Hand-over note: auto-steering ride-on rice transplanter carrier with a six-row direct seeder

The growers we visited sow iron-coated seed straight into puddled paddies. One person can't steer straight and watch the hoppers too. They want the machine to hold the line while the driver turns it at the headland. We expect to sell 1,000 a year.

**Work**
- Six rows, 300 mm apart, to suit their weeders and combines.
- Hills 17 or 20 cm apart, 0.2 to 0.4 cm³ of seed each, sown at 1.5 m/s.
- In the same pass: up to 300 kg/ha of fertilizer, within 5 cm of the row and 2 to 4 cm deep, plus insecticide and herbicide granules.
- Passes within 10 cm of the line. If the signal drops, the next pass must be marked on the mud.
- The driver must be able to overpower the steering with 200 N at the wheel rim.
- Headland turns must not churn the bed with the inner rear wheel.

**Ground and load**
- Mud 220 mm deep over a hard pan, with 350 mm clear above the pan over the middle 600 mm of its width.
- Driver and helper (80 kg each), 70 kg of fertilizer, 45 kg of seed and granules.
- Four spare seedling boxes, 600 by 300 mm, for when a planter is hung on instead.
- The seeder lifts at least 400 mm from its working height.

**Limits**
- Empty mass 900 kg, length 4.0 m, width 2.6 m for the farm gates.
- It must go under a 2.4 m shed door after a change made by hand without tools.
- 12 V electrics. The engine stops if the driver leaves the seat in gear, and cranks only in neutral with the brake on.
- It is hosed down daily, and fertilizer gets everywhere.

The maker is a farm machinery firm with machining, gear cutting, sheet and tube work, welding and painting. It has regular suppliers of castings, forgings, plastics, rubber, hydraulics, engines and electronics.

## Design

## What the mud and the load ask for

Loaded, the machine weighs about 780 + 275 = 1,055 kg, or 10.3 kN. I size the drive for a rated pull of about a third of that. The rear wheels are 900 mm across, so 1,500 N m at their axle, shared by all four wheels, gives 1,500 / 0.45 = 3.3 kN. At 35 rpm they run at 1.65 m/s and take 5.5 kW. A 15 kW diesel leaves room for hydrostatic losses, hydraulics and the alternator.

## Getting the axles out of the mud

A straight front axle loses at once. Its centre would lie at the wheel's 324 mm radius, and a gear case of 76 mm radius leaves 248 mm, not 350. Larger front wheels would need more room to steer.

So the drive line runs 590 mm above the pan and drops to each wheel. At the front, bevel pairs and an upright shaft go down inside the kingpin. At the rear, a spur pair of 18 and 75 teeth does it. From the countershaft the front wheels are geared down 12:1 and the rear 16.7:1. That matches the wheel radii, so both axles cover the same ground.

The upright shaft carries torque only. The knuckle swings on two 6209 bearings round a tube of 45 mm outside and 32 mm bore, in 42CrMo4. I estimate 734 N m of bending from weight and peak traction: 734,000 / 6,660 mm³ = 110 MPa.

The split cases are die-cast A380. Each large case serves as its gears' bearing housing and grease or oil box. The dies need draft and 5 mm walls, and the bearing seats are milled afterwards. Each pair of halves is reamed together for two dowels and stays a pair.

## Steering that a hand can beat

A motor on the pitman arm would need 18 × 12 = 216 N m, and the driver would have to fight it through the reducer. I put it on the column, ahead of the 12:1 power steering unit. A back-drivable motor of 6 N m turns the column through 20 and 60 teeth: 18 N m at 180°/s. At its 30 N m peak the driver needs 30 / 0.166 = 181 N at the rim. End stops in the power steering unit hold its output to 48° each way, which turns the inner wheel 42°.

An encoder reads the column. The satellite receiver sits on a hoop above the racks, clear of the driver. Crossed cables from the pitman arm open a clutch in the inner rear drive in tight turns.

## Carrying the seeder level

A single swinging arm would tip the hoppers by the full 54° of lift travel. One upper and two lower links, all 750 mm long, keep the seeder level and raise it 466 mm.

The cylinder has a 50 mm bore and works at 12 MPa: 23.6 kN. Its shortest lever, at the top, is 115 mm, giving 2.7 kN m. I allow 200 kg for the loaded seeder, which needs 200 × 9.81 × 0.75 = 1.5 kN m.

A central pin lets the seeder roll 6° each way. The 1,000 N screw actuator acts about 180 mm above the pin; at the worse end of its travel the lever is 174 mm, so it has 174 N m. One full seed hopper opposite an empty one needs 180 N × 0.45 m = 81 N m.

## Seed by gears, fertilizer by air

Six electric meters could follow the wheels, but each would need its own drive and control. One shaft geared to the rear axle keeps the hill spacing at any speed. The rollers have six cells and turn 2.34 times per wheel turn: 2,827 / 14.06 = 201 mm. A second pair of change gears, with 40 and 60 teeth on the same hubs, is to be packed with each machine and gives 170 mm. Its 40-tooth gear is 105 mm across, so the gear cover is about 110 mm wide inside at that shaft; the 100 mm that suit the 36-tooth gear would not take it. A slide opens 6 to 18 mm of each cell, about 0.15 to 0.5 cm³.

Fertilizer on the seeder would add 70 kg far behind the rear wheels, so its hopper stands behind the seat. From its nozzles to the openers the hoses fall 695 mm in 950 mm, or 36°. Damp granules may hang there, so a blower carries them. One 120 rpm motor turns all six rollers. At about 10 cm³ a turn each row gets 20 cm³/s, some 18 g/s; 300 kg/ha at 1.5 m/s needs 13.5 g/s.

Three hollow polyethylene floats ride on the mud. The outer two smooth the wheel tracks. Posts held by knob screws set the openers 5, 20, 35 or 50 mm under the soles.

Each marker needs about 5 N m to lift its arm and has 20 N m. Lowered, its wheel runs 1,800 mm from the middle.

## Frame, panels and bought parts

The frame is sawn tube and laser-cut plate on two 40 × 80 × 4 mm rails. Steel can be cut and changed without dies. The drive train's holes are drilled in a jig after welding, because welding moves them. Decks, hood and hoppers are moulded polypropylene, which stands fertilizer; all need draft and even walls.

Engine, hydrostatic unit, differential, bevel gears, clutches, hydraulics, motors and receiver are bought.

## Wires, hoses and the order of work

The controller sits under the cowl behind a gasket and cable seal. Implement leads follow the upper link, where they bend least, to one sealed module on the seeder. The seat switch, neutral position and brake switch all go to the controller, which holds the fuel solenoid and starter relay.

The frame is welded and coated first. The drive train is built on a fixture and lifted in from below. Engine, tank, wheels, steering, floor and lift follow, then panels, racks and the fertilizer unit. The seeder is built aside and pinned on last. The side grilles pull off by hand for daily checks, and capped spouts empty the seed and fertilizer hoppers.

## Check against the brief

- Rows: met, six at 300 mm.
- Hills: met at 201 mm without wheel slip; 170 mm waits for the second pair of change gears. Slip brings hills closer together, at 9% to 183 and 154 mm, so the teeth must be matched to the slip measured in mud. The parts list still holds only the fitted pair, of 36 and 64 teeth; the pair of 40 and 60 must be added to it before release.
- Seed dose: range met by cell volume; filling to be tested.
- Speed: 1.65 m/s without wheel slip; more than 9% slip would miss the target, so it is to be tested in deep mud.
- Fertilizer: distance met, 36 mm from the row. The openers' tips must run 35 mm deep: their slanted mouths are 15 mm high and so start 35 − 15 = 20 mm deep. Cut at 45° they would be 28 mm high and start at 7 mm, which is too shallow. The depth in mud is to be tested, and so are the rate and whether mud clogs the flatter mouths.
- Insecticide and herbicide: both fitted; doses to be tested.
- Line within 10 cm: to be tested.
- Marking: met, 27 mm deep at 1,800 mm.
- Overpowering: 181 N from the motor leaves 19 N for friction, or 3.2 N m at the column. If tests show more, the motor's 9 A limit must come down.
- Headland: inner wheel freed; bed damage to be tested.
- Clearance: met. At full lock about 410 mm stays free under the pitman's screws. At 49° the inner front tyre would swing about 30 mm into the middle 600 mm, so the lock ends at 42° on the inner wheel, which keeps the tyre 450 + 98 cos 42° − 324 sin 42° = 306 mm from the middle but widens the headland turn. The spare 6 mm is about 1° of lock, to be checked on each machine.
- People and load: places and hoppers provided; full-load run to be tested.
- Seedling boxes: met, four flat trays of 660 × 340 mm. The racks are bolted in their folded position, so two more trays stand upright and hold none.
- Lift: met, 466 mm against 400 mm.
- Mass: estimated 780 kg; to be weighed.
- Length and width: met, 3.53 m and 2.30 m with the markers stowed, within 4.0 m and 2.6 m.
- Shed door: met, 2.15 m under a 2.4 m door, with two pins pulled and the hoop folded.
- 12 V, seat stop and start lock: met in the circuit; to be tested.
- Washing: mud seals and covers fitted; to be tested. Fertilizer runs through nozzles and opener pipes of painted mild steel, which must become stainless.

Weak spots still open:
- The knuckle cases hang 236 mm above the pan, only 16 mm over the mud; the buyer must say whether that is enough.
- At full lock the wheels stand at about 42° and 36°, where true rolling wants 42° and 27°, so the front tyres scrub; the steering arms need a new angle.
- Sowing draws an estimated 35 A from a 40 A alternator; if more than 40 A is measured, it needs a larger one.
- A marker arm reaches its yield point if its motor stalls at 35 N m. The 10 mm rod must become 12 mm: 35,000 / 170 = 206 MPa.
- Several large moulds make only 1,000 parts a year; their cost per part must be worked out.

design.py (build123d, millimetres) builds the pieces and their assembly, and ends with product, the parts list, where each made piece names the folder of its shop programs. Its other words: bodies: what moves as one, the first standing still; joins: how the copies of a body hold; joints: a tree, each at 0 in the pose drawn; flexible: thin and springy; stops: copies that meet at the end of a range; loops: pins that close a linkage; couples: gears, screws, belts and cables; rolls: how it runs on the floor; cables: drawn only; order: each copy with the way it comes from, and how far; show: about six seconds of the product at work; along: threaded on before the wire is fixed; digs: goes into the ground; carries: the load of its use; yearly: how many are made in a year; spec: the ratings, loads, sizes and flows of such a product; drives: what moves each axis; tools: tool points with their payload; tolerances: datums, sizes and fits that matter, by piece. Part 1 of 8:

FILE: design.py
"""Auto-steering ride-on rice transplanter carrier with a six-row direct seeder.

x runs to the rear, y to the driver's right and z up, from the hard pan under the front axle.
Panels and frame plates that exist once take that datum as their origin; the other pieces have their own.
Outlines are lists of corners (u, v) or (u, v, radius).
"""

from contextlib import contextmanager
from functools import cache
from math import acos, atan2, cos, degrees, hypot, pi, radians, sin, tan

from build123d import *


def rect(u0, u1, v0, v1, r=0):
    return [(u0, v0, r), (u1, v0, r), (u1, v1, r), (u0, v1, r)]


def both_u(half):
    return [*half, *((-c[0], *c[1:]) for c in reversed(half) if c[0])]


def both_v(half):
    return [*half, *((c[0], -c[1], *c[2:]) for c in reversed(half) if c[1])]


X, Y, Z, ORIGIN = Vector(1, 0, 0), Vector(0, 1, 0), Vector(0, 0, 1), Vector(0, 0, 0)
LEFT, RIGHT = SIDES = (-1, 1)
HAND = {LEFT: "left", RIGHT: "right"}
CUT, KEEP = Mode.SUBTRACT, Mode.INTERSECT
CLEAR = {3: 3.4, 4: 4.5, 5: 5.5, 6: 6.6, 8: 9, 10: 11, 12: 13}  # ISO 273 clearance holes
GRIP_FIT = 0.4  # interference of rubber grips and caps
PUSH_FIT = 0.08  # interference of plugs, press-in nuts and retainers, without their ribs, knurls and teeth
PANEL_HOLE, NUT_HOLE, RIVET_HOLE = 8, 7, {5: 7, 6: 9}  # for M6 through a plastic panel, for a press-in nut M5, and for rivet nuts

# Materials and finishes
STEEL, HIGH_STEEL, SHEET_STEEL = "mild steel S235", "structural steel S355", "steel DC01"
SHAFT_STEEL, AXLE_STEEL, GEAR_STEEL = "hardened shaft steel", "alloy steel 42CrMo4", "case-hardening steel 16MnCr5"
DIE_ALLOY, BAR_ALLOY, ACETAL, NYLON, TYRE = "aluminium A380", "aluminium 6061-T6", "acetal (POM)", "PA6-GF30", "rubber NR"
BLACK_PAINT, WHITE_PAINT, WHEEL_PAINT, GREY_PAINT = "#1d1e20 paint", "#ecece8 paint", "#55503f paint", "#55595e paint"
RED, WHITE, BLACK, GRAPHITE = "#f03a1e plastic", "#eef0f2 plastic", "#161718 plastic", "#232629 plastic"
TRAY_GREY, SMOKE, DARK_SMOKE, LID_GREY = "#d3d6db plastic", "#716d80 plastic", "#3d3847 plastic", "#8c92ae plastic"
PURPLE, TURQUOISE, IVORY, TYRE_GREY = "#7a66d2 plastic", "#12b5b0 plastic", "#dcdcd2 plastic", "#3b382f rubber"
ZINC, BRIGHT, ALLOY, RUBBER = "zinc steel", "steel", "aluminium", "black rubber"

# Main sizes
WHEELBASE, HALF_TRACK = 1050, 600
FRONT_RADIUS, REAR_RADIUS = 324, 450
DECK_Z, STEP_Z, SEAT_BOX_Z = 840, 1070, 1130
ROW_PITCH = 300
ROWS = [ROW_PITCH * (k - 2.5) for k in range(6)]

# Frame
PANEL, STEP_WALL, SHELL = 4, 3.5, 3  # walls of the decks, the rear step and the other mouldings
BEARER, BEARER_WALL = 40, 3
BEARER_TOP = DECK_Z - PANEL
RAIL_TOP = BEARER_TOP - BEARER
RAIL_Y, RAIL_W, RAIL_H, RAIL_FRONT, RAIL_REAR = 340, 40, 80, -740, 1130
RAIL_Z, RAIL_IN, RAIL_OUT = RAIL_TOP - RAIL_H / 2, RAIL_Y - RAIL_W / 2, RAIL_Y + RAIL_W / 2
NOSE_BEARER_X, COWL_BEARER_X = FRONT_BEARERS = (-720, -230)
FLOOR_BEARERS, SEAT_BEARER_X, HOPPER_BEARERS, CROSS_MEMBERS = (50, 305, 445, 185), 560, (850, 1000), (560, 720)
SHORT_BEARER, LONG_BEARER, STEP_BEARER, STEP_BEARER_X = 1100, 1480, 1320, 775
SHORT_HOLES, LONG_HOLES, STEP_HOLES = (-520, -400, 400, 520), (-660, 660), (-620, 620)
REAR_BEARERS, STRINGER, STRINGERS_Y, NUT_PLATE_T = (SEAT_BEARER_X, 668), 25, (370, 495), 10
STEP_BEARER_TOP = STEP_Z - STEP_WALL
TOWER_TOP = STEP_BEARER_TOP - BEARER
TOWER_IN, TOWER_T = 97, 8
TOWER_OUT = TOWER_IN + TOWER_T
HANGER_T, OUTRIGGER_W, OUTRIGGER_L = 10, 60, 200
LEG_POST, LEG_POST_X, YOKE_T, GUSSET_Y, GUSSET_T = 60, 80, 20, 72, 8
PAN_Z, PAN_T, PAN_HALF, PAN_FRONT, PAN_REAR, CRADLE_T = 520, 4, 225, -735, -300, 5
NOSE_PLATE_X, NOSE_PLATE_T = NOSE_BEARER_X + BEARER / 2, 3
SEAT_BOLTS, SEAT_SWITCH = [Vector(x, y, 0) for x in (470, 640) for y in (-70, 70)], Vector(518, 0, SEAT_BOX_Z)
STAND_BOLTS_Y = (-150, 150)
TANK_BOLTS = [(x, 290, RAIL_TOP) for x in CROSS_MEMBERS]
BOARDING_STEP = ([(50, 725, RAIL_TOP), (50, 725, 745), (50, 825, 545), (305, 825, 545), (305, 725, 745), (305, 725, RAIL_TOP)], 16, 2, 32)
RAIL_BRACKET_Y, HAND_RAIL_BOLTS_Z = 744, (900, 1000)
HAND_RAIL = ([(0, 0, 880), (0, 0, 1095), (140, 0, 1255), (205, 0, 1255)], 25, 3, 66)

# Transmission: module 3 spur stages and module 4 bevel pairs in split die castings
MODULE, PINION_TEETH, GEAR_TEETH, FINAL_TEETH = 3, 18, 54, 75
GEAR_FACE, GEAR_LENGTH, GEAR_PIN, BACKLASH = 25, 48, 37, 0.2
BEVEL_MODULE, BEVEL_PINION, BEVEL_GEAR, BEVEL_FACE = 4, 16, 32, 20
BEVEL_SEAT, BEVEL_PIN = {BEVEL_PINION: 82, BEVEL_GEAR: 52}, 45  # from the cones' apex
BEVEL_TOE, PINION_NOSE = {BEVEL_PINION: 47, BEVEL_GEAR: 26}, 43
PINION_TOE, PINION_BACK, GEAR_TOE, GEAR_BACK = (at[teeth] for teeth in (BEVEL_PINION, BEVEL_GEAR) for at in (BEVEL_TOE, BEVEL_SEAT))
STAGE, FINAL_STAGE = MODULE * (PINION_TEETH + GEAR_TEETH) / 2, MODULE * (PINION_TEETH + FINAL_TEETH) / 2
DRIVE_Z, KINGPIN_Y, FINAL_Y = REAR_RADIUS + FINAL_STAGE, 450, 480
DROP = DRIVE_Z - FRONT_RADIUS
SHAFT, AXLE, KINGPIN = 25, 35, 45
SHAFT_BODY, AXLE_BODY, KINGPIN_COLLAR, KINGPIN_BORE = 30, 40, 52, 32  # the thicker parts, whose ends are the bearings' shoulders
BEARINGS = {SHAFT: ("6205", 52, 15, 33.6), AXLE: ("6207", 72, 17, 46.8), KINGPIN: ("6209", 85, 19, 57.6)}  # ISO 15: number, outside, width, inner ring
CIRCLIPS = {25: (23.9, 1.3), 30: (28.6, 1.6), 40: (37.5, 1.85), 45: (42.5, 1.85)}  # DIN 471 grooves: diameter, width
SPLINE_MODULE, SPLINE_DEPTH, SPLINE_PLAY, RUN_OUT, NECK_R = 1, 1.5, 0.12, 12, 2  # involute splines; 576 N m on the cross shaft presses their flanks with 50 MPa
FLANGE, CASE_WALL, SEAL_W, SEAL_BACK = 7, 5, 7, 12
CASE_HOLE, PLUG, PLUG_BOSS = {8: 8.4, 10: 10.5}, 18, 6  # the plugs are M18 x 1.5
DOWEL, DOWEL_HOLE = 6.01, 5.98  # ISO 8734, 6 m6, pressed into a hole reamed under size
PORT_END, NECK_END, NECK_SEATS, CASE_SEAT, FINAL_SEAT = 82, 182, (PINION_BACK, 152), 148, 36
OUTPUT_SEATS, OUTPUT_END, PILOT = (GEAR_BACK, 176), 206, (CASE_SEAT + 27, CASE_SEAT + 32)
KING_NECK, KING_FOOT, KING_COLLARS, KING_BOLT_U, KING_BOLTS_V = 114, 70, ((-8, 7), (50, 70)), 47, (-58, 68)
COLLAR_RELIEF = (0, 0.4)  # the kingpin's upper collar alone takes the thrust
SWIVEL_SEATS, SWIVEL_END, KNUCKLE_BOLTS_U = (106, 160), 194, (-60, 50, 117, 170)
BOX_BOLTS_X, BOX_BOLT_Y, LUG_END = (-60, 85, 140), 64, 185.5
STAGE_Y, FINAL_FACE, STUB, YOKE_PIN = 90, -20, 68, 200
CLUTCH_Y, CLUTCH_HALF, BRAKE_HUB, COUPLING, COUPLING_SPAN, END_FLOAT = 200, 68, (164, 246), (201, 277), 350, 1
# A spur gear: module, teeth, face, hub, length, bore, pin (0: splined), pin's place, phase
SPUR_PINION = (MODULE, PINION_TEETH, GEAR_FACE, 40, GEAR_LENGTH, SHAFT, 8, GEAR_PIN, 0.5)  # 72 N m, an eighth of what shears its pin
FINAL_PINION = (MODULE, PINION_TEETH, GEAR_FACE, 42, GEAR_LENGTH, SHAFT_BODY, 0, 0, 0.5)
COUNTER_GEAR = (MODULE, GEAR_TEETH, GEAR_FACE, 45, GEAR_LENGTH, SHAFT_BODY, 0, 0, 0)
FINAL_GEAR = (MODULE, FINAL_TEETH, GEAR_FACE, 60, GEAR_LENGTH, AXLE_BODY, 0, 0, 0)
CASE_MOUNTS, FINAL_MOUNTS, FINAL_LUG_U = [(46, -165), (46, 165), (297, -50), (297, 50)], [(u, v) for u in (-47, -100) for v in (-54, 54)], 85
FINAL_LUGS, FINAL_BOLTS = ([(u, v) for u in rows for v in (-54, 54)] for rows in ([FINAL_LUG_U], [48, 255]))
KING_MOUNTS, KING_BOLTS = [(s * KING_BOLT_U, v) for v in KING_BOLTS_V for s in SIDES], [(97, -44), (97, 44), (-50, -8)]
BRAKE_BOLT, OIL_FILLER, OIL_UNION = (162, 165), Vector(122, 40, 95 - PLUG_BOSS), Vector(-40, -80, 95 - PLUG_BOSS)


def port(at, way, end, shaft, seats, **other):
    """A barrel of a case, with grooves (from, width) for a shaft's bearings and its seal."""
    _, d, width, _ = BEARINGS[shaft]
    grooves = [*((s - 0.1, width + 0.2) for s in seats), (end - SEAL_BACK, SEAL_W)]
    return dict(at=at, way=way, start=seats[0] - 12, end=end, d=d, wall=4.4, floor=-2, grooves=grooves) | other


# A case: its flange; drums (centre, way, from, to, outer radius); ports; bolts; dowels; plugs (u, v, height); ribs (u, v, way, half length at the foot and at the top, height)
CROSS_PORTS = [port(ORIGIN, way, PORT_END, SHAFT, [GEAR_BACK]) for way in (Y, -Y)]
INPUT_PORT = port(X * 2 * STAGE, -Y, PILOT[1], SHAFT, [CASE_SEAT])
BEVEL_CASE = dict(
    flange=both_v([(-88, 78, 25), (156, 78, 20), (178, 40, 4)]), drums=[(ORIGIN, Y, -54, 54, 76), (ORIGIN, X, 20, 84, 45)],
    ports=[*CROSS_PORTS, port(ORIGIN, X, NECK_END, SHAFT, NECK_SEATS)],
    bolt=8, bolts=[(u, v) for v in (BOX_BOLT_Y, -BOX_BOLT_Y) for u in BOX_BOLTS_X], dowels=both_v([(50, 68)]), plugs=[Z * 76])
KNUCKLE_CASE = dict(
    flange=both_v([(-88, 78, 25), (SWIVEL_END - 4, 78, 12)]), drums=[(ORIGIN, Y, -54, 54, 76), (ORIGIN, X, 20, 84, 45)],
    ports=[*CROSS_PORTS, port(ORIGIN, X, 100, SHAFT, [PINION_BACK], grooves=[(PINION_BACK - 0.1, BEARINGS[SHAFT][2] + 0.2)]),
           port(ORIGIN, X, SWIVEL_END, KINGPIN, SWIVEL_SEATS, start=93, floor=7)],
    ribs=[*((u, 0, Y, 74, 16, 58) for u in (100, 134, 150)), *((85, v, X, 13, 11, 42) for v in (-13, 13))],
    bolt=10, bolts=both_v([(u, BOX_BOLT_Y) for u in KNUCKLE_BOLTS_U]), dowels=both_v([(85, 68)]), plugs=[Z * 76])
KING_CASE = dict(
    flange=[(-64, 2 - KING_FOOT, 8), (64, 2 - KING_FOOT, 8), (110, -58, 8), (110, 58, 8), (64, 79, 8), (-64, 79, 8), (-88, 60, 10), (-88, -30, 10)],
    drums=[(ORIGIN, Y, 8, 54, 76), (ORIGIN, X, 34, 84, 43)],
    ports=[CROSS_PORTS[0], port(ORIGIN, X, KING_NECK, SHAFT, [PINION_BACK]),
           port(ORIGIN, -Y, KING_FOOT, SHAFT, [KING_COLLARS[0][0]], grooves=[(start - free, end - start + free + 0.1) for (start, end), free in zip(KING_COLLARS, COLLAR_RELIEF)])],
    ribs=[(0, -33, X, 64, 8, 42), (0, -17, X, 39, 20, 44), (0, -10, Y, 23, 22, 41)],
    bolt=10, bolts=[*KING_MOUNTS, *KING_BOLTS], dowels=[(-74, -8), (74, 60)], plugs=[Vector(0, 31, 76)])
AXLE_CASE = dict(
    flange=both_v([(-178, 40, 4), (-156, 81, 20), (156, 81, 20), (178, 40, 4)]), drums=[(ORIGIN, Y, -54, 54, 76), (ORIGIN, X, -84, 84, 45)],
    ports=[*CROSS_PORTS, *(port(ORIGIN, way, NECK_END, SHAFT, NECK_SEATS) for way in (X, -X))],
    bolt=8, bolts=[(s * u, v) for s in SIDES for u in BOX_BOLTS_X[1:] for v in (BOX_BOLT_Y, -BOX_BOLT_Y)], dowels=both_v([(50, 70)]), plugs=[Z * 76])
FINAL_CASE = dict(
    flange=rect(-116, 282, -65, 65, 14), drums=[(ORIGIN, Y, -38, 38, 41), (X * FINAL_STAGE, Y, -38, 38, 127), (ORIGIN, X, -106, 0, 24)],
    ports=[port(at, way, 68, shaft, [FINAL_SEAT]) for at, shaft in ((ORIGIN, SHAFT), (X * FINAL_STAGE, AXLE)) for way in (Y, -Y)],
    bolt=8, bolts=[*FINAL_MOUNTS, *FINAL_LUGS, *FINAL_BOLTS], dowels=both_v([(205, 54)]), plugs=[Vector(FINAL_STAGE, 0, 127)])
GEAR_CASE = dict(  # also the sump: 8 l of oil for its gears, the hydrostatic unit, the steering and the lift
    flange=[(-122, -176, 25), (275, -176, 25), (310, -70, 20), (310, 66, 12), (186, 80, 15), (186, 176, 20), (-122, 176, 25)], drums=[],
    tub=[(-100, -150, 32), (262, -150, 32), (262, -68, 32), (165, -68, 8), (165, 150, 32), (-100, 150, 32)],
    ports=[*(port(X * u, way, CASE_SEAT + 32, SHAFT, [CASE_SEAT]) for u in (0, STAGE) for way in (Y, -Y)), port(X * STAGE, X, OUTPUT_END, SHAFT, OUTPUT_SEATS, start=46),
           INPUT_PORT | dict(grooves=[INPUT_PORT["grooves"][0], (PILOT[1] - SEAL_BACK, SEAL_BACK)])],
    bolt=8, bolts=[*CASE_MOUNTS, BRAKE_BOLT, (162, -165), (-60, -165), (-60, 165), (-111, -90), (-111, 90), (276, -120)], dowels=[(-111, 0), (176, 115)], plugs=[OIL_FILLER, OIL_UNION])

# Engine, belt and hydrostatic unit
CRANK, PUMP_SHAFT, BELT_Y = Vector(-480, 0, 710), Vector(2 * STAGE, 0, 710), -197
CRANK_PULLEY, PUMP_PULLEY, BELT_W, PULLEY_PIN, MOUNT_H = 125, 150, 28, 27, 36  # two XPA ribs of 10 kW each on this pulley
SNUBBER = Vector(PAN_REAR - MOUNT_H, -180, 578)  # a fifth mount takes the belt's pull
ENGINE_FEET = [Vector(x, y, PAN_Z + PAN_T + MOUNT_H) for x in (-600, -360) for y in (-120, 120)]
RADIATOR_BOLTS, FILTER_BOLTS, MUFFLER_BOLTS = [(-600, 170, 850), (-360, 170, 850)], [(-400, -60, 1060), (-400, 60, 1060)], [(-575, -70, 985), (-575, 70, 985)]
TAIL_PIPE, TENSIONER_AT, IDLER_AT, IDLER_D = (-660, 70), Vector(-170, NUT_PLATE_T - RAIL_IN, RAIL_Z), Vector(-240, BELT_Y, 670), 90
TENSIONER = "spring belt tensioner 150 N with ball-bearing roller 90"
IMPLEMENT_CLUTCH, CLUTCH_SHIFT, CLUTCH_BOLT = "single-stop wrap-spring clutch 25 N m with solenoid 12 V 10 W, bore 25", 52, (140, -BOX_BOLT_Y)
SIDE_CLUTCH = "spring-closed multi-disc clutch 250 N m with cable-worked release fork, splined 25"
HST_BOLTS = [(2 * STAGE + u, -RAIL_IN, z) for u in (-32, 32) for z in (565, 690)]
ENGINE = "three-cylinder water-cooled diesel engine 0.78 l, 15 kW at 3200 rpm, with starter, 40 A alternator, speed encoder, electronic governor on CAN and energise-to-run fuel solenoid"
HST = "hydrostatic transmission 15 kW: variable piston pump and hydraulic motor, with auxiliary pump and filter"
SWASH_SERVO = "worm servo geared motor 12 V 20 W, 6 N m, with encoder"
TRUNNION, SWASH_ARM, SWASH_LINK, SWASH_GAP = Vector(2 * STAGE + 50, -280, 680), 50, 100, 27.6
SERVO_AT = TRUNNION + (SWASH_GAP, 0, -SWASH_LINK)
SERVO_BOLTS = [(SERVO_AT.X + u, -RAIL_IN, SERVO_AT.Z) for u in (15, 55)]
DIFFERENTIAL = "limited-slip bevel planetary differential with case-hardened ring gear, module 3, 54 teeth, side gears splined 25"
FUEL_FILLER, FUEL_NECK = Vector(614, 305, 1005), 50

# Wheels
FRONT_RIM, FRONT_RIM_W, FRONT_RIM_T, FRONT_LUGS, WELL_D = 255, 80, 3, 18, 150
REAR_RIM, REAR_RIM_W, REAR_LUGS, REAR_PADDLES, SPOKE_D, SPOKE_ANGLE, REAR_HUB_D = 392.5, 25, 36, 9, 25, 107, 55
FRONT_HUB, REAR_HUB = (SHAFT, 50, 552, 616), (AXLE, REAR_HUB_D, 580, 674)  # spline, outside, from y, to y
WELL_FLOOR, HUB_FLANGE_T, HUB_BOLT = -36, 12, 10

# Drive shafts, none longer than the lathe's 345 mm
# Along z: steps (diameter, from, to), splines (from, to), circlips (the face that they hold, their side of it), cross holes
OUTPUT_L, CLUTCH_GAP, GEAR_NECK, BRAKE_END, COUPLED = WHEELBASE - STAGE - COUPLING_SPAN, 28, GEAR_TOE - 4 - RUN_OUT, CASE_SEAT + 33, 35
FINAL_CLIPS = [(FINAL_FACE, -1), (FINAL_FACE + GEAR_LENGTH, 1)]


def shouldered(d, body, start, low, high, end):
    return [(d, start, low), (body, low, high), (d, high, end)]


HALF_SHAFT = dict(steps=[(SHAFT, STAGE_Y + 8, KINGPIN_Y - PINION_NOSE)], splines=[(STAGE_Y + 8, CASE_SEAT), (KINGPIN_Y - PINION_BACK, KINGPIN_Y - PINION_NOSE)],
                  clips=[(KINGPIN_Y - PINION_BACK - BEARINGS[SHAFT][2], -1), (KINGPIN_Y - PINION_TOE, 1)])
COUNTER_PINION, COUNTER_BODY_END = (STAGE_Y + GEAR_FACE - GEAR_LENGTH, STAGE_Y + GEAR_FACE), CASE_SEAT - RUN_OUT - 4
COUNTERSHAFT = dict(steps=shouldered(SHAFT, SHAFT_BODY, -CASE_SEAT - 16, -CASE_SEAT, COUNTER_BODY_END, BRAKE_END),
                    splines=[(-CASE_SEAT, RUN_OUT - PINION_NOSE), (COUNTER_PINION[0] - 4 - RUN_OUT, COUNTER_BODY_END), (COUNTER_BODY_END, BRAKE_END)],
                    clips=[(-PINION_TOE, 1), (-PINION_BACK, -1), (-STAGE_Y, 1), (-STAGE_Y - GEAR_LENGTH, -1), *zip(COUNTER_PINION, SIDES), (CASE_SEAT, -1)])
KING_SHAFT = dict(steps=shouldered(SHAFT, SHAFT_BODY, PINION_NOSE, PINION_BACK + BEARINGS[SHAFT][2], DROP + GEAR_BACK, DROP + STUB),
                  splines=[(PINION_NOSE, PINION_BACK), (DROP + GEAR_NECK, DROP + GEAR_BACK)], clips=[(DROP + GEAR_TOE, -1), (PINION_TOE, -1)])
FRONT_WHEEL_SHAFT = dict(steps=shouldered(SHAFT, SHAFT_BODY, -STUB, -GEAR_BACK, GEAR_BACK, FRONT_HUB[3] - KINGPIN_Y - 1),
                         splines=[(-GEAR_BACK, -GEAR_NECK), (FRONT_HUB[2] - KINGPIN_Y, FRONT_HUB[3] - KINGPIN_Y - 1)], clips=[(-GEAR_TOE, 1)], tapped=True)
OUTPUT_SHAFT = dict(steps=[(SHAFT, GEAR_TOE - 4, OUTPUT_L - COUPLING[1] + COUPLED)], splines=[(GEAR_TOE - 4, GEAR_BACK + BEARINGS[SHAFT][2] + RUN_OUT), (OUTPUT_L - COUPLING[1] - END_FLOAT, OUTPUT_L - COUPLING[1] + COUPLED)],
                    clips=[(GEAR_TOE, -1), (OUTPUT_SEATS[1] + BEARINGS[SHAFT][2], 1)])
PROPELLER_ENDS = [(COUPLING[1] - COUPLED, COUPLING[1] + END_FLOAT), (COUPLING_SPAN + COUPLING[0] - END_FLOAT, COUPLING_SPAN + COUPLING[0] + COUPLED)]
PROPELLER_SHAFT = dict(steps=[(SHAFT, PROPELLER_ENDS[0][0], PROPELLER_ENDS[1][1])], splines=PROPELLER_ENDS, clips=[])
PINION_SHAFT = dict(steps=[(SHAFT, PINION_NOSE, COUPLING[0] + COUPLED)], splines=[(PINION_NOSE, PINION_BACK), (COUPLING[0] - END_FLOAT, COUPLING[0] + COUPLED)],
                    clips=[(NECK_SEATS[1] + BEARINGS[SHAFT][2], 1), (PINION_TOE, -1)])
STUB_SHAFT = dict(steps=[(SHAFT, PINION_NOSE, YOKE_PIN + 12)], splines=PINION_SHAFT["splines"][:1], clips=PINION_SHAFT["clips"], holes=[YOKE_PIN])
CROSS_SHAFT = dict(steps=shouldered(SHAFT, SHAFT_BODY, CLUTCH_GAP - CLUTCH_Y, -GEAR_BACK, GEAR_BACK, CLUTCH_Y - CLUTCH_GAP), clips=[(GEAR_TOE, -1)],
                   splines=[(GEAR_NECK, GEAR_BACK), *(sorted((s * (CLUTCH_Y - CLUTCH_HALF - END_FLOAT), s * (CLUTCH_Y - CLUTCH_GAP))) for s in SIDES)])
FINAL_PINION_SHAFT = dict(steps=shouldered(SHAFT, SHAFT_BODY, CLUTCH_Y + CLUTCH_GAP - FINAL_Y, -FINAL_SEAT, FINAL_SEAT, FINAL_SEAT + 16), clips=FINAL_CLIPS[:1],
                          splines=[(CLUTCH_Y + CLUTCH_GAP - FINAL_Y, CLUTCH_Y + CLUTCH_HALF + END_FLOAT - FINAL_Y), (-FINAL_SEAT, FINAL_SEAT)])
REAR_WHEEL_SHAFT = dict(steps=shouldered(AXLE, AXLE_BODY, -FINAL_SEAT - 18, -FINAL_SEAT, FINAL_SEAT, REAR_HUB[3] - FINAL_Y - 1), clips=FINAL_CLIPS,
                        splines=[(-FINAL_SEAT, FINAL_SEAT), (REAR_HUB[2] - FINAL_Y, REAR_HUB[3] - FINAL_Y - 1)], tapped=True)
SWIVEL_TOP = SWIVEL_SEATS[1] + BEARINGS[KINGPIN][2]
KINGPIN_TUBE = dict(steps=[*shouldered(KINGPIN, KINGPIN_COLLAR, SWIVEL_SEATS[0] - 5, SWIVEL_TOP, DROP - KING_COLLARS[1][0], DROP - KING_COLLARS[0][1]),
                           (KINGPIN_COLLAR, DROP - KING_COLLARS[0][1], DROP - KING_COLLARS[0][0])], splines=[], clips=[(SWIVEL_SEATS[0], -1)], bore=KINGPIN_BORE)

# Steering
COLUMN_LEAN, COLUMN_FOOT = 12, Vector(-122, 0, RAIL_TOP)
COLUMN = Pos(COLUMN_FOOT) * Rot(0, COLUMN_LEAN, 0)
COLUMN_WAY = Vector(sin(radians(COLUMN_LEAN)), 0, cos(radians(COLUMN_LEAN)))
COLUMN_D, COLUMN_PIN_S, COLUMN_GEAR_S, MOTOR_PLATE_S, COLUMN_TOP_S, WHEEL_PIN_S, WHEEL_S = 20, 160, 222, 237, 590, 604, 672  # s runs up the column
COLUMN_GEAR, STEERING_PINION = (2, 60, 14, 32, 34, COLUMN_D, 6, 24, 0), (2, 20, 14, 20, 30, 12, 4, 23, 0.5)
MOTOR_V = COLUMN_GEAR[0] * (COLUMN_GEAR[1] + STEERING_PINION[1]) / 2
MOTOR_SCREWS = [(u, MOTOR_V, MOTOR_PLATE_S + 4) for u in (-30, 30)]
STEERING_RATIO, PITMAN_S, PITMAN_T, PITMAN_L, PITMAN_V = 12, -360, 12, 170, 25
PITMAN_BOLTS = [(u, v, PITMAN_S) for u in (-14, 14) for v in (-14, 14)]
UNIT_BOLTS = [(x, y, RAIL_TOP) for x in (-185, -45) for y in (-68, 68)]
ENCODER_SCREWS = [(0, v, 120) for v in (-38, 38)]
STEERING_ARM_T, STEERING_ARM_Z, STEERING_ARM_L, BALL_HALF, ROD_END = 20, KNUCKLE_BOLTS_U[-1], 190, 14, 35
TIE_BALLS = {s: ((COLUMN * Pos(-PITMAN_L, s * PITMAN_V, PITMAN_S - PITMAN_T - BALL_HALF)).position,
                 Vector(-STEERING_ARM_L, s * (KINGPIN_Y + BOX_BOLT_Y), FRONT_RADIUS + STEERING_ARM_Z - STEERING_ARM_T / 2 - BALL_HALF)) for s in SIDES}
STAND_X, STAND_T, STAND_TOP, STAND_HALF = COWL_BEARER_X + BEARER / 2, 3, 1237, 200
BRACE_Y, BRACE_T, BRACE_BOLTS = 160, 5, [(x, 0, 815) for x in (-52, -26)]
PANEL_AT, LEVER_AT, KEY_AT = Vector(-80, 0, 1240), Vector(-55, -175, 1240), Vector(-55, 175, 1240)
CONTROL_SCREWS = [PANEL_AT + Y * v for v in (-112, 112)] + [p + X * u for p in (LEVER_AT, KEY_AT) for u in (-34, 34)]
TRAVEL_LEVER, LEVER_PIVOT = ([(0, 0, 22), (0, 0, 62), (-20, -95, 135), (60, -120, 240)], 12, 0, 24), 22
PEDAL_AT, PEDAL_WAY = Vector(FLOOR_BEARERS[0], RAIL_Y, DECK_Z), Vector(110, 298, DECK_Z)
BOARD_L, BOARD_W, BOARD_T, STANDOFF = 110, 80, 1.6, 10
PLUGS, GASKET = [(u, -22) for u in (37, 1, -36)], 1.6
LEADS = [[(u, s, size) for s in heights for u in places] for places, heights, size in (((37,), (35, 48), 8), ((-9, -2, 5, 12), (34, 41, 48), 5), ((-39, -32), (34, 41, 48), 5))]  # of each plug
BOARD_HOLES = [(u, v) for u in (-50, 50) for v in (-35, 35)]
CONTROLLER = Location(Plane((STAND_X + STAND_T, -90, 1100), x_dir=Y, z_dir=X))
CONTROLLER_COVER, CONTROLLER_SCREWS = [(64, -60, 60, 45, 6), (0, -62, 62, 47, 8)], [(-72, 0), (72, 0)]
POWER_STEERING = "hydraulic power steering unit with planetary reducer 12:1 and end stops at 48 degrees of its output each way"
STEERING_MOTOR = "steering geared motor 12 V 60 W, 6 N m at 90 rpm, back-drivable"  # the column's own encoder gives its position
LEVER_UNIT, PEDAL_UNIT = "lever pivot with friction brake and angle sensor", "brake pedal unit with return spring, parking latch and switch"

# Lift linkage, hitch and roll pivot
LINK, LINK_ANGLE, LINK_H, LINK_END, LIFT_PIN, EYE_D, EYE_BORE = 750, -7, 50, 28, 20, 35, 23
LOWER_PIVOT, UPPER_PIVOT, RAM_BASE = Vector(960, 0, 703), Vector(960, 0, 920), Vector(600, 0, 870)
LINK_WAY = Vector(cos(radians(LINK_ANGLE)), 0, sin(radians(LINK_ANGLE)))
LOWER_HITCH, UPPER_HITCH = LOWER_PIVOT + LINK_WAY * LINK, UPPER_PIVOT + LINK_WAY * LINK
LEVER_L, LEVER_ANGLE, LEVER_T = 130, -110, 8
RAM_TIP = UPPER_PIVOT + Vector(cos(radians(LEVER_ANGLE)), 0, sin(radians(LEVER_ANGLE))) * LEVER_L
SHORT_EYE, LONG_EYE, LOWER_LINK_Y = 40, 2 * TOWER_IN - 0.8, TOWER_OUT + 20.2
PIN_KEEPERS = {"Long pivot pin": LOWER_LINK_Y + 23.2, "Short pivot pin": TOWER_OUT + 3.2, "Ram pin": LINK_H / 2 + LEVER_T + 3.2}
ROLL_Z, ROLL_BOSS, HITCH_PLATES_X, HITCH_T = 725, (1735, 1829), (1752, 1812), 8
ROLL_BASE, ROLL_TIP = Vector(1795, -78, 905), Vector(1795, 170, 905)
CARDAN_REACH = 262  # from a bevel apex to the centre of its universal joint
LIFT_RAM = "hydraulic cylinder 50/25 x 125, 120 bar, G1/4, with position sensor"
ROLL_RAM = "electric screw actuator 12 V 30 W, 1000 N, stroke 50, with potentiometer"
CARDAN = "telescopic cardan shaft with slip clutch set to 8 N m"  # it slips before the acetal gears of the meters break

# Deck and rear step
DECK_PLAN = both_v([(-950, 240, 400), (-860, 520, 150), (-660, 598, 100), (-150, 590, 30), (-70, 760, 40), (497, 760, 12)])
DECK_SEAM_X, SKIRT_Z, NOSE_SKIRT_Z, TREAD = -170, 778, 712, 1.2
ENGINE_BAY = both_v([(-704, 222, 10), (-60, 222, 80), (60, 120, 40)])
STEP_PLAN = both_v([(486, 752, 20), (730, 752, 40), (790, 690, 40), (940, 690, 30), (940, 570, 30), (815, 570, 15)])
STEP_SKIRT_Z = 1028
STEP_SCREWS = [(x, y, STEP_Z) for x in REAR_BEARERS for y in LONG_HOLES] + [(STEP_BEARER_X, y, STEP_Z) for y in STEP_HOLES]
SEAT_BOX = [(SEAT_BOX_Z, 435, 680, 235, 30), (SEAT_BOX_Z - 14, 424, 691, 246, 40), (DECK_Z, 410, 705, 260, 45)]

# Hood: sections (x, half width, shoulder height, half width of the crown, crown height)
HOOD = [(-900, 252, 1005, 58, 1085), (-790, 255.3, 1062, 70, 1160), (-640, 259.8, 1124, 90, 1232), (-450, 265.5, 1188, 112, 1306), (-247, 271.6, 1242, 128, 1364)]
HOOD_FLARE = 0.03
HOOD_TRIM = [(-900, DECK_Z + 2.6), (-637, DECK_Z), (HOOD[-1][0] - 1, DECK_Z), (HOOD[-1][0] - 1, 1400), (-900, 1400)]
NOSE_PLAN = both_v([(-885, 60, 200), (-825, 215, 120), (-700, 300, 0), (-100, 300, 0)])
SIDE_WINDOW = [(-625, 830), (-690, 900, 40), (-718, 1042, 25), (-230, 1200), (-230, 830)]
LAMP = [(72, 1072, 5), (220, 1104, 5), (216, 1056, 8), (62, 1022, 8)]
GRILLE = both_u([(50, 1066, 8), (48, 1008, 10), (184, 1036, 8), (198, 958, 15), (60, 884, 60)])
CHIN_VENT = [(112, 868, 4), (206, 922, 6), (214, 862, 6)]
HOOD_LOUVRES = [(1232, 62), (1264, 76), (1296, 90)]  # height, half width
HOOD_FEET = [Vector(x, s * 240, DECK_Z) for s in SIDES for x in (-755, -660)]
GRILLE_MIDDLE, GRILLE_PEGS, GRILLE_STANDOFF, GRILLE_FEET = 454, both_u([(150, 16), (182, 128)]), 16, [(s * 120, 0, -31) for s in SIDES]
SIDE_RECESSES = ([(225, 135, 10), (215, 186, 10), (618, 314, 10), (612, 200, 10)], [(290, 24, 10), (234, 88, 10), (230, 108, 5), (608, 160, 10), (596, 24, 10)])
GRILLE_EARS = [Vector(NOSE_PLATE_X, s * 40, 870) for s in SIDES]
LAMP_SCREWS = [(NOSE_PLATE_X, 100, 1055), (NOSE_PLATE_X, 180, 1070)]
COWL_WAIST, COWL_CHEST = [(-170, 268, 60), (-20, 214, 100), (92, 118, 70)], [(-85, 265, 100), (25, 215, 100), (110, 135, 70)]
COWL_PLAN = both_v([(-244, 272, 4), *COWL_CHEST])
BELT_Z, DASH_Z = 1160, 1240
COWL_TRIM = [(COWL_PLAN[0][0], DECK_Z), (120, DECK_Z + 3.6), (120, BELT_Z - 5), (COWL_PLAN[0][0], BELT_Z - 1)]
COWL_FEET = [Vector(x, s * 238, DECK_Z) for s in SIDES for x in (-194, -140)]
DASH_SCREWS = [Vector(42, s * 70, DASH_Z) for s in SIDES]
MASCOT_AT = Vector(-915, 0, DECK_Z)
MASCOT = ([(0, 0, -16), (0, 0, 120), (90, 0, 800)], 8, 0, 40)

# Battery
BATTERY_AT = Vector(-470, 722, RAIL_TOP - RAIL_H)
FUSES_AT = BATTERY_AT + (15, -96, 0)
BATTERY_SCREWS = [at + X * s * u for at, u in ((BATTERY_AT, 112), (FUSES_AT, 58)) for s in SIDES]
BATTERY = "lead starter battery 12 V 45 Ah with cover and hold-down"

# Seedling racks and antenna hoop; points are those of the right side
POST_D, POST_Y, POST_FRONT, POST_REAR, POST_TOP = 32, 630, -620, -320, 2070
POST_FOOT_T, POST_BOLTS = 8, [(u, v) for u in (-30, 30) for v in (-17, 17)]
POST_TOE, POST_HEEL, POST_TIE = POST_FEET = [Vector(x, y + NUT_PLATE_T, z) for x, y, z in ((POST_FRONT, PAN_HALF + PAN_T / 2, 562), (-165, RAIL_OUT, 748), (POST_FRONT, RAIL_OUT, 750))]
POST = ([POST_TOE + Y * POST_FOOT_T, (POST_FRONT, 470, POST_TOE.Z), (POST_FRONT, POST_Y, 725), (POST_FRONT, POST_Y, POST_TOP), (POST_REAR, POST_Y, POST_TOP),
         (POST_REAR, POST_Y, 985), (POST_HEEL.X, POST_Y, POST_HEEL.Z), POST_HEEL + Y * POST_FOOT_T], POST_D, 2.5, 80)
TRAY_L, TRAY_W, TRAY_H, TRAY_FLOOR, TRAY_Y, TRAY_MESH = 660, 340, 54, 20, 850, 51
TRAY_PLAN = both_v([(-TRAY_L / 2 + 65, 45, 15), (-TRAY_L / 2, 60, 20), (-TRAY_L / 2, TRAY_W / 2, 10), (TRAY_L / 2, TRAY_W / 2, 10)])
TRAY_WINDOW, TRAY_WELLS_U, TRAY_WELLS_V = rect(60, 180, -85, 85, 10), (-90, 30, 210), (-110, 110)
ARM, ARM_IN, ARM_OUT = 25, -235, 184
UPPER_TILT, UPRIGHT_LEAN, BAR_T = 3, 4, 4
LOWER_TRAY = Pos(POST_FRONT + (POST_D + ARM) / 2 - TRAY_WELLS_U[0], 0, 1368)
UPPER_ARMS = [Pos(x - (POST_D + ARM) / 2 - 0.4, 0, 1649 - (x - POST_FRONT) * tan(radians(UPPER_TILT))) * Rot(0, UPPER_TILT, 0) for x in (POST_FRONT, POST_REAR)]
UPPER_TRAY = UPPER_ARMS[0] * Pos(-TRAY_WELLS_U[0], 0, ARM / 2)
UPRIGHT_TRAY = Pos(-115, 0, 1758) * Rot(0, UPRIGHT_LEAN + 90, 0) * Rot(180, 0, 0)
LOOP_D, LOOP_HALF = 18, 180
LOOP_Z, LOOP_TOP = LOWER_TRAY.position.Z - ARM - LOOP_D / 2, (UPRIGHT_TRAY * Pos(-45, 0, -BAR_T - LOOP_D / 2)).position
LOOP_SIDE = [(-800, LOOP_HALF, LOOP_Z), (LOOP_TOP.X - (LOOP_TOP.Z - LOOP_Z) * tan(radians(UPRIGHT_LEAN)), LOOP_HALF, LOOP_Z), (LOOP_TOP.X, LOOP_HALF, LOOP_TOP.Z)]
TRAY_LOOP = ([*LOOP_SIDE, *((x, -y, z) for x, y, z in LOOP_SIDE[::-1])], LOOP_D, 1.5, 50)
RACK_LINK, RACK_LINK_T, RACK_LINK_ANGLE = 385, 5, 51
RACK_RAIL, RACK_LINKS = UPPER_TRAY * Pos(TRAY_WELLS_U[0], 0, -ARM / 2), [Pos(x, 0, LOOP_Z) * Rot(0, -RACK_LINK_ANGLE, 0) for x in (-715, -545)]
HINGE_Z, HINGE_FRONT, HINGE_L, HINGE_T, HOOP_X, HOOP_TOP, HOOP_D = 2122, -510, 200, 4, -590, 2495, 28
HOOP_LOCK_X, HOOP_PIVOT_X = HINGE_BOLTS_X = (-480, -350)
HOOP_RESTS_X, HOOP_STAY_L, HOOP_STAY_ANGLE = (-500, -318), 340, 33
DISPLAY_AT, DISPLAY_SCREWS = Vector(-345, POST_Y - 56, 2077), [X * -22, X * 22]
HOOP_SIDE = [(-333, POST_Y, HINGE_Z), (HOOP_X, POST_Y, HINGE_Z), (HOOP_X, 555, HOOP_TOP)]
HOOP = ([*HOOP_SIDE, *((x, -y, z) for x, y, z in HOOP_SIDE[::-1])], HOOP_D, 2, 60)
POD_AT = Vector(HOOP_X, 0, HOOP_TOP + HOOP_D / 2 + 3)
POD_BASE = [(0, -85, 85, 60, 30), (12, -108, 108, 80, 45), (32, -114, 114, 86, 50)]
POD_COVER = [(94, -80, 80, 52, 35), (88, -98, 98, 70, 44), (72, -109, 109, 81, 48), (32, -114, 114, 86, 50)]
POD_SCREWS = [Vector(u, v, 0) for u in (-55, 55) for v in (-35, 35)]
BASKET_PLACE = Pos(POST_REAR, -POST_Y - POST_D / 2 - BAR_T, 950) * Rot(0, -7, 0)
WIRE, BASKET_FRONT, BASKET_REAR, BASKET_W, BASKET_H = 5, -560, 90, 300, 180
BASKET_RAIL = ([(BASKET_FRONT, -WIRE / 2, 0), (BASKET_REAR, -WIRE / 2, 0), (BASKET_REAR, -BASKET_W, 0), (BASKET_FRONT, -BASKET_W, 0)], WIRE, 0, 12)
BASKET_FLOOR = ([(BASKET_REAR, -90, WIRE), (BASKET_FRONT - 12, -90, WIRE), (BASKET_FRONT - 12, -210, WIRE), (BASKET_REAR, -210, WIRE)], WIRE, 0, 12)
BASKET_RIB = ([(0, -1.5 * WIRE, BASKET_H + 8), (0, -1.5 * WIRE, 0), (0, WIRE - BASKET_W, 0), (0, WIRE - BASKET_W, BASKET_H + 8)], WIRE, 0, 12)
BOX_HOLDER, HOLDER_WIRES_U = ([(10, -100, 0), (430, -100, 0), (430, 100, 0), (10, 100, 0)], WIRE, 0, 12), (55, 185)
SIDE_SIGHT, SIDE_SIGHT_AT = ([(0, 0, 0), (0, 375, 0), (0, 375, -355)], 8, 0, 16), Vector(-211, POST_Y + POST_D / 2 + BAR_T, 818)

# Meters, for seed and for fertilizer: u to the rear and v up from the roller's axis
HEX, ROLLER_D, ROLLER_W, JOURNAL, CELLS = 12, 50, 20, 20, 6
SEED_CELL, SEED_ROLLER_END, SLIDE_Z, SLIDE_FINGER, SLIDE_SCREW = (9.6, 4.3), 28, 36, 30, Vector(0, 14, 60)
METER = [(-52, 66, 4), (-52, -30, 15), (-22, -58, 6), (40, -58, 6), (72, -42, 6), (72, 66, 4)]
METER_HALF, METER_TOP, METER_BACK, METER_WEB = 50, 66, 72, 12
METER_CHUTE = [(12.5, -56), (16, -56), (41, -22), (38, -20)]
METER_BOLTS = [(-38, 0), (56, 50), (-38, 53), (48, -34)]
HOPPER_SCREW_Y, WINDOW_SCREW_Y, WINDOW_V = 32, 37, 12
WINDOW = [(26, -42, 42, 26, 8), (0, -45, 45, 29, 10)]
LIP, DRAIN, FERT_DRAIN_U, SEED_DRAIN_U = 8, 30, 93, -80  # each funnel has a capped spout to empty it
# A hopper: rows of one funnel, rows of the bin above, the funnels' places along y, rows of the lid, wall
FERT_HOPPER = ([(0, -52, 66, 106, 15), (45, -125, 130, 172, 45), (78, -150, 152, 196, 45), (88, -151, 153, 197, 45)], [(78, -153, 155, 639, 48), (284, -168, 166, 648, 52)],
               (-440, 0, 440), [(40, -120, 118, 600, 40), (26, -164, 162, 644, 50), (0, -168, 166, 648, 52)], 3.6)
SEED_HOPPER = ([(0, -50, 60, 52, 15), (14, -56, 66, 58, 20), (45, -102, 92, 100, 55), (100, -130, 106, 121, 48), (108, -131, 107, 122, 48)], [(100, -133, 109, 424, 50), (180, -140, 114, 428, 52)],
               (-ROW_PITCH, 0, ROW_PITCH), [(46, -75, 50, 360, 40), (20, -135, 109, 423, 50), (0, -140, 114, 428, 52)], 3)
DOSING_HOPPER = ([(0, -25, 25, 25, 6), (85, -46, 46, 133, 15), (93, -47, 47, 135, 15)], [(85, -49, 49, 287, 18), (160, -52, 52, 290, 20)],
                 (-ROW_PITCH / 2, ROW_PITCH / 2), [(17, -46, 46, 284, 16), (0, -52, 52, 290, 20)], 2.5)
SPREADER_HOPPER = ([(0, -42, 42, 55, 12), (22, -45, 45, 58, 14), (95, -85, 70, 139, 25), (103, -86, 71, 141, 25)], [(95, -88, 73, 143, 28), (150, -92, 77, 150, 30)],
                   (0,), [(24, -87, 72, 145, 26), (0, -92, 77, 150, 30)], 2.5)

# Fertilizer unit
FERT_AT, FERT_PAIRS, CARRIER_T, CARRIER_FOOT_Y = Vector(885, 0, 1240), FERT_HOPPER[2], 6, 26
FERT_OFFSET = METER_HALF + CARRIER_T / 2
FERT_ROWS = [y + s * FERT_OFFSET for y in FERT_PAIRS for s in SIDES]
CARRIER_SCREWS = [Vector(x, y + CARRIER_FOOT_Y, STEP_Z) for x in HOPPER_BEARERS for y in FERT_PAIRS]
PIPE_D, NOZZLE_END, SADDLE = 28, 1035, 3
MANIFOLD_AT, MANIFOLD, MANIFOLD_ENDS = Vector(800, 0, FERT_AT.Z - 58 - SADDLE - PIPE_D / 2), 60, (-630, 690)
MANIFOLD_SCREWS = {s: [MANIFOLD_AT + (0, end - s * v, MANIFOLD / 2) for v in (20, 50)] for s, end in zip(SIDES, MANIFOLD_ENDS)}
BLOWER_AT, FERT_SEAMS_Y, FERT_CLIPS_Y = Vector(880, -755, 1130), (-220, 220), (-480, -150, 150, 480)
FLAP_PLACE, FLAP_SCREWS_Y = Pos(FERT_AT + (157.6, 0, METER_TOP + 125)) * Rot(0, 3.06, 0), (-130, 130)

# Seeder
TOOLBAR, TOOLBAR_AT, TOOLBAR_HALF = 70, Vector(1795, 0, 400), 850
BAR_REAR, BAR_TOP, BAR_SOLE = TOOLBAR_AT.X + TOOLBAR / 2, TOOLBAR_AT.Z + TOOLBAR / 2, TOOLBAR_AT.Z - TOOLBAR / 2
DRIVE_GEAR, CHANGE_GEAR, METER_GEAR = (2.5, 36, 12, 40, 30, SHAFT, 8, 19, 0.5), (2.5, 64, 12, 28, 24.6, 0, 4, 18, 0), (2.5, 36, 12, 28, 24.6, 0, 0, 0, 0)
CHANGE_AT = Vector(2114, 0, 415)
SEEDER_BOX, SEED_AT = CHANGE_AT + Vector(-1, 0, 1).normalized() * 125, CHANGE_AT + Vector(1, 0, 1).normalized() * 90
ROW_ARM_T, SIDE_PLATE_Y, SIDE_PLATE_T, HEADSTOCK_T = 6, 834, 6, 10
OUTER_GEARS_Y, INNER_GEARS_Y, FIRST_ARM_Y = -SIDE_PLATE_Y - 31, -SIDE_PLATE_Y + 3, ROWS[0] - METER_HALF - ROW_ARM_T
CHANGE_PIN_Y, SEED_PIN_Y, HEX_BEARING, DRIVE_BEARING_BOLTS = FIRST_ARM_Y + ROW_ARM_T + 2.3, ROWS[-1] - METER_HALF - ROW_ARM_T - 2.3, 24, [Z * -38, Z * 38]
HEX_SEAT = 23.98  # reamed N7, for a press fit
INSERT_RING, INSERT_WIDTH, SET_SCREW, SET_SCREW_Z = 34, 34, 5, 28  # the flange bearing's wide inner ring, locked to its shaft by an M5 set screw
GUARD_PLACE = Location(Plane(CHANGE_AT + Y * FIRST_ARM_Y, x_dir=(1, 0, 1), z_dir=-Y))
GUARD_PLAN, GUARD_DEPTH, GUARD_SCREWS = rect(-52.5, 142.5, -52.5, 52.5, 52), SIDE_PLATE_Y + FIRST_ARM_Y - 0.2, [(45, -60), (144.5, -25.5)]
GEAR_COVER, COVER_SCREWS = [(-63, 59, 57), (50, 59, 28), (75, 92, 50), (219, 92, 88)], [(30, -73), (30, 73)]  # takes a drive gear of up to 40 teeth
COVER_PLACE = Location(Plane(SEEDER_BOX - Y * (SIDE_PLATE_Y + SIDE_PLATE_T), x_dir=(1, 0, -1), z_dir=-Y))
MODULE_AT = Vector(1925, -SIDE_PLATE_Y - SIDE_PLATE_T, 625)
DEPTH_TUBE, DEPTH_X = 30, 2085
FLOATS_Y, FLOAT_PIVOT, FLOAT_STOP, FLOAT_RISE, FLOAT_TOP, FLOAT_WALL = (-600, 0, 600), Vector(2120, 0, 300), 50, 6, 270, 4
FLOAT_PLAN = [(1682, 240, 150), (1925, 240, 40), (1962, 85, 30), (2262, 85, 40)]
FLOAT_SIDE = [(1665, 266, 6), (1800, 220, 300), (2290, 220), (2290, FLOAT_TOP), (1900, FLOAT_TOP, 300), (1680, 292, 10)]
FLOAT_STRAPS_X, FLOAT_SCREW_Y = (1945, 2215), 55
FLOAT_SCREWS = [Vector(x, s * FLOAT_SCREW_Y, FLOAT_TOP) for x in FLOAT_STRAPS_X for s in SIDES]
DEPTH_SOCKET, DEPTH_STEP, DEPTH_PIN_Z = 26.9, 15, 350
DEPTH_POST_AT = Vector(DEPTH_X - (DEPTH_TUBE + DEPTH_SOCKET) / 2, 0, 320)
DROP_X, DROP_Y, DROP_ENDS, OPENER_MOUTH = 1985, PIPE_D / 2 - METER_HALF, (185, 470), 15
SIDE_GUARD = ([(0, 0, 0), (385, 0, -118), (525, 0, -118)], 22, 3, 60)
SIDE_GUARD_AT, FORMERS_Y = Vector(1760, 928, 420), (-300, 300)
FORMER_STAY = ([(0, 0, 0), (60, 0, 0), (120, 0, -48), (190, 0, -48)], 22, 3, 45)
DOSING_AT, DOSING_BLOCK, DOSING_H, DOSING_SCREW, DOSING_MOTOR_Y = Vector(1975, 0, 772), 45, 64, 15.5, 800
DOSING_RAIL_TOP = DOSING_AT.Z - DOSING_H / 2
MARKER_AT, MARKER_TILT, MARKER_LEAN, MARKER_DIP = Vector(1805, 895, 520), 33, 4, 2.5
MARKER_SWING, MARKER_WHEEL_U = 90 + MARKER_LEAN + MARKER_DIP, 913  # lowered, the wheel runs 1,800 mm from the middle and 27 mm deep
MARKER_ARM = ([(-16, 0, 0), (MARKER_WHEEL_U - 45, 0, 0), (MARKER_WHEEL_U - 45, 170, 0), (MARKER_WHEEL_U + 30, 170, 0)], 10, 0, 16)
MARKER_SCREWS = [(0, v, -29) for v in (-27, 27)]
SPREADER_STAY = ([(DEPTH_X + DEPTH_TUBE / 2, 0, 350), (2202, 0, 350), (2202, 0, 585), (2345, 0, 585), (2345, 0, 1086)], 25, 3, 50)
SPREADER_AT, SPINNER_X, SPREADER_SOLE, SHUTTER_SCREW = Vector(2382, 0, 1095), 2412, 9, (-12, 21)
KEYPAD_AT, DROP_TUBE = Vector(2505, 0, 1005), ([(0, 0, -50), (0, 0, -95), (13.5, -4.5, -140), (13.5, -4.5, -168)], 17, 1.5, 40)
SPREADER_TURRET = [(SPREADER_AT.Z, 2326, 2440, 80, 12), (1012, 2323, 2444, 84, 15)]
SPREADER_SKIRT = [(1025, 2320, 2490, 185, 40), (985, 2318, 2520, 200, 42), (945, 2316, 2568, 208, 45), (836, 2313, 2574, 212, 45)]
MARKER_MOTOR = "worm geared motor 12 V 35 W, 20 N m at 8 rpm, with potentiometer"

FERT_MOTOR, DOSING_MOTOR = "geared motor 12 V 70 W, 4 N m at 120 rpm, with encoder", "geared motor 12 V 15 W, 2 N m at 40 rpm, with encoder"
SPINNER_MOTOR = "DC motor 12 V 20 W, 0.07 N m at 2000 rpm, with encoder"


# ---------------------------------------------------------------- sketch and feature helpers

def level(z):
    return Plane.XY.offset(z)


def across(x):
    """u is y and v is z; the normal points to the rear."""
    return Plane.YZ.offset(x)


def beside(y):
    """u is x and v is z; the normal points to the left."""
    return Plane.XZ.offset(-y)


def heading(angle):
    """A direction in the side view, in degrees from +x up toward +z."""
    return Vector(cos(radians(angle)), 0, sin(radians(angle)))


def seat(at, way=Z, toward=None):
    """The place of a piece whose z axis lies along way and whose x axis lies along toward."""
    return Location(Plane(at, x_dir=toward, z_dir=way))


def runs(points, radii, closed):
    """Lines through the points, joined by tangent arcs."""
    edges, ends = [], []
    for k, (point, r) in enumerate(zip(points, radii)):
        if r and (closed or 0 < k < len(points) - 1):
            back, on = (points[k - 1] - point).normalized(), (points[(k + 1) % len(points)] - point).normalized()
            half = acos(back.dot(on)) / 2
            ends.append((point + back * r / tan(half), point + (back + on).normalized() * (r / sin(half) - r), point + on * r / tan(half)))
        else:
            ends.append((point,))
    for k, corner in enumerate(ends):
        if len(corner) == 3:
            edges.append(Edge.make_three_point_arc(*corner))
        if closed or k < len(ends) - 1:
            edges.append(Edge.make_line(corner[-1], ends[(k + 1) % len(ends)][0]))
    return Wire(edges)


def outline(plane, corners):
    points = [plane.from_local_coords((c[0], c[1], 0)) for c in corners]
    return Face(runs(points, [c[2] if len(c) > 2 else 0 for c in corners], True))


def inset(corners, by):
    """The outline moved inward, with its radii kept concentric."""
    points = [Vector(*c[:2]) for c in corners]
    sense = 1 if sum(points[k - 1].cross(p).Z for k, p in enumerate(points)) > 0 else -1
    moved = []
    for k, (point, corner) in enumerate(zip(points, corners)):
        come, go = (point - points[k - 1]).normalized(), (points[(k + 1) % len(points)] - point).normalized()
        point = point + Z.cross(come + go) * (sense * by / (1 + come.dot(go)))
        r = corner[2] if len(corner) > 2 else 0
        moved.append((point.X, point.Y, r and max(r - by * (1 if come.cross(go).Z * sense > 0 else -1), 0.5)))
    return moved


def pad(plane, corners, depth, mode=Mode.ADD):
    extrude(outline(plane, corners), amount=depth, dir=plane.z_dir, mode=mode)


def block(x0, x1, y0, y1, z0, z1, r=0, mode=Mode.ADD):
    pad(level(z0), rect(x0, x1, y0, y1, r), z1 - z0, mode)


def lofted(sections, ruled=True):
    """A loft through outlines; its flat sides are true planes."""
    solid = Solid.make_loft([outline(*section).outer_wire() for section in sections], ruled)
    faces = []
    for face in solid.faces():
        if face.geom_type == GeomType.BSPLINE:
            chords = [Edge.make_line(edge @ 0, edge @ 1) for edge in face.edges()]
            a, b, c, d = (Vector(v) for v in face.vertices())
            if sum(e.length for e in face.edges()) - sum(e.length for e in chords) < 1e-6 and abs((b - a).cross(c - a).normalized().dot(d - a)) < 1e-7:
                face = Face(Wire(chords))
        faces.append(face)
    return Solid(Shell(faces))


def drafted(plane, corners, depth, draft=1):
    """A pad that narrows from its plane by the draft angle."""
    return lofted([(plane, corners), (plane.offset(depth), inset(corners, abs(depth) * tan(radians(draft))))])


def rods(points, way, d, length, mode=Mode.ADD):
    add([Solid.make_cylinder(d / 2, length, Plane(p, z_dir=way)) for p in points], mode=mode)


def drill(points, way, d, depth):
    rods(points, way, d, depth, CUT)


def cones(points, way, d, length, draft=1):
    """Bosses or core pins that are d across at the points and narrow along way."""
    return [Solid.make_cone(d / 2, d / 2 - length * tan(radians(draft)), length, Plane(p, z_dir=way)) for p in points]


def turn(profile, place=Location(), mode=Mode.ADD):
    """Revolves corners (r, z) about the z axis of a place."""
    add(Solid.revolve(outline(Plane.XZ, profile), 360, Axis.Z).moved(place), mode=mode)


def box_tube(plane, w, h, wall, length):
    section = rect(-w / 2, w / 2, -h / 2, h / 2, 2 * wall)
    pad(plane, section, length)
    pad(plane, inset(section, wall), length, CUT)


def round_tube(d, wall, length):
    rods([ORIGIN], Z, d, length)
    drill([ORIGIN], Z, d - 2 * wall, length)


def bent(points, d, wall, radius):
    """Tube, or rod if wall is 0, along a path with one bend radius."""
    points = [Vector(p) for p in points]
    with BuildSketch(Plane(points[0], z_dir=points[1] - points[0]), mode=Mode.PRIVATE) as section:
        Circle(d / 2)
        if wall:
            Circle(d / 2 - wall, mode=CUT)
    sweep(section.sketch, runs(points, [radius] * len(points), False))


def folded(plane, line, t, width):
    """Sheet along a middle line, with inside bend radii of 1.5 t."""
    with BuildSketch(plane, mode=Mode.PRIVATE) as section:
        middle = runs([Vector(*p) for p in line], [2 * t] * len(line), False)
        trace(middle.edges(), line_width=t)
    extrude(section.sketch, amount=width, dir=plane.z_dir)
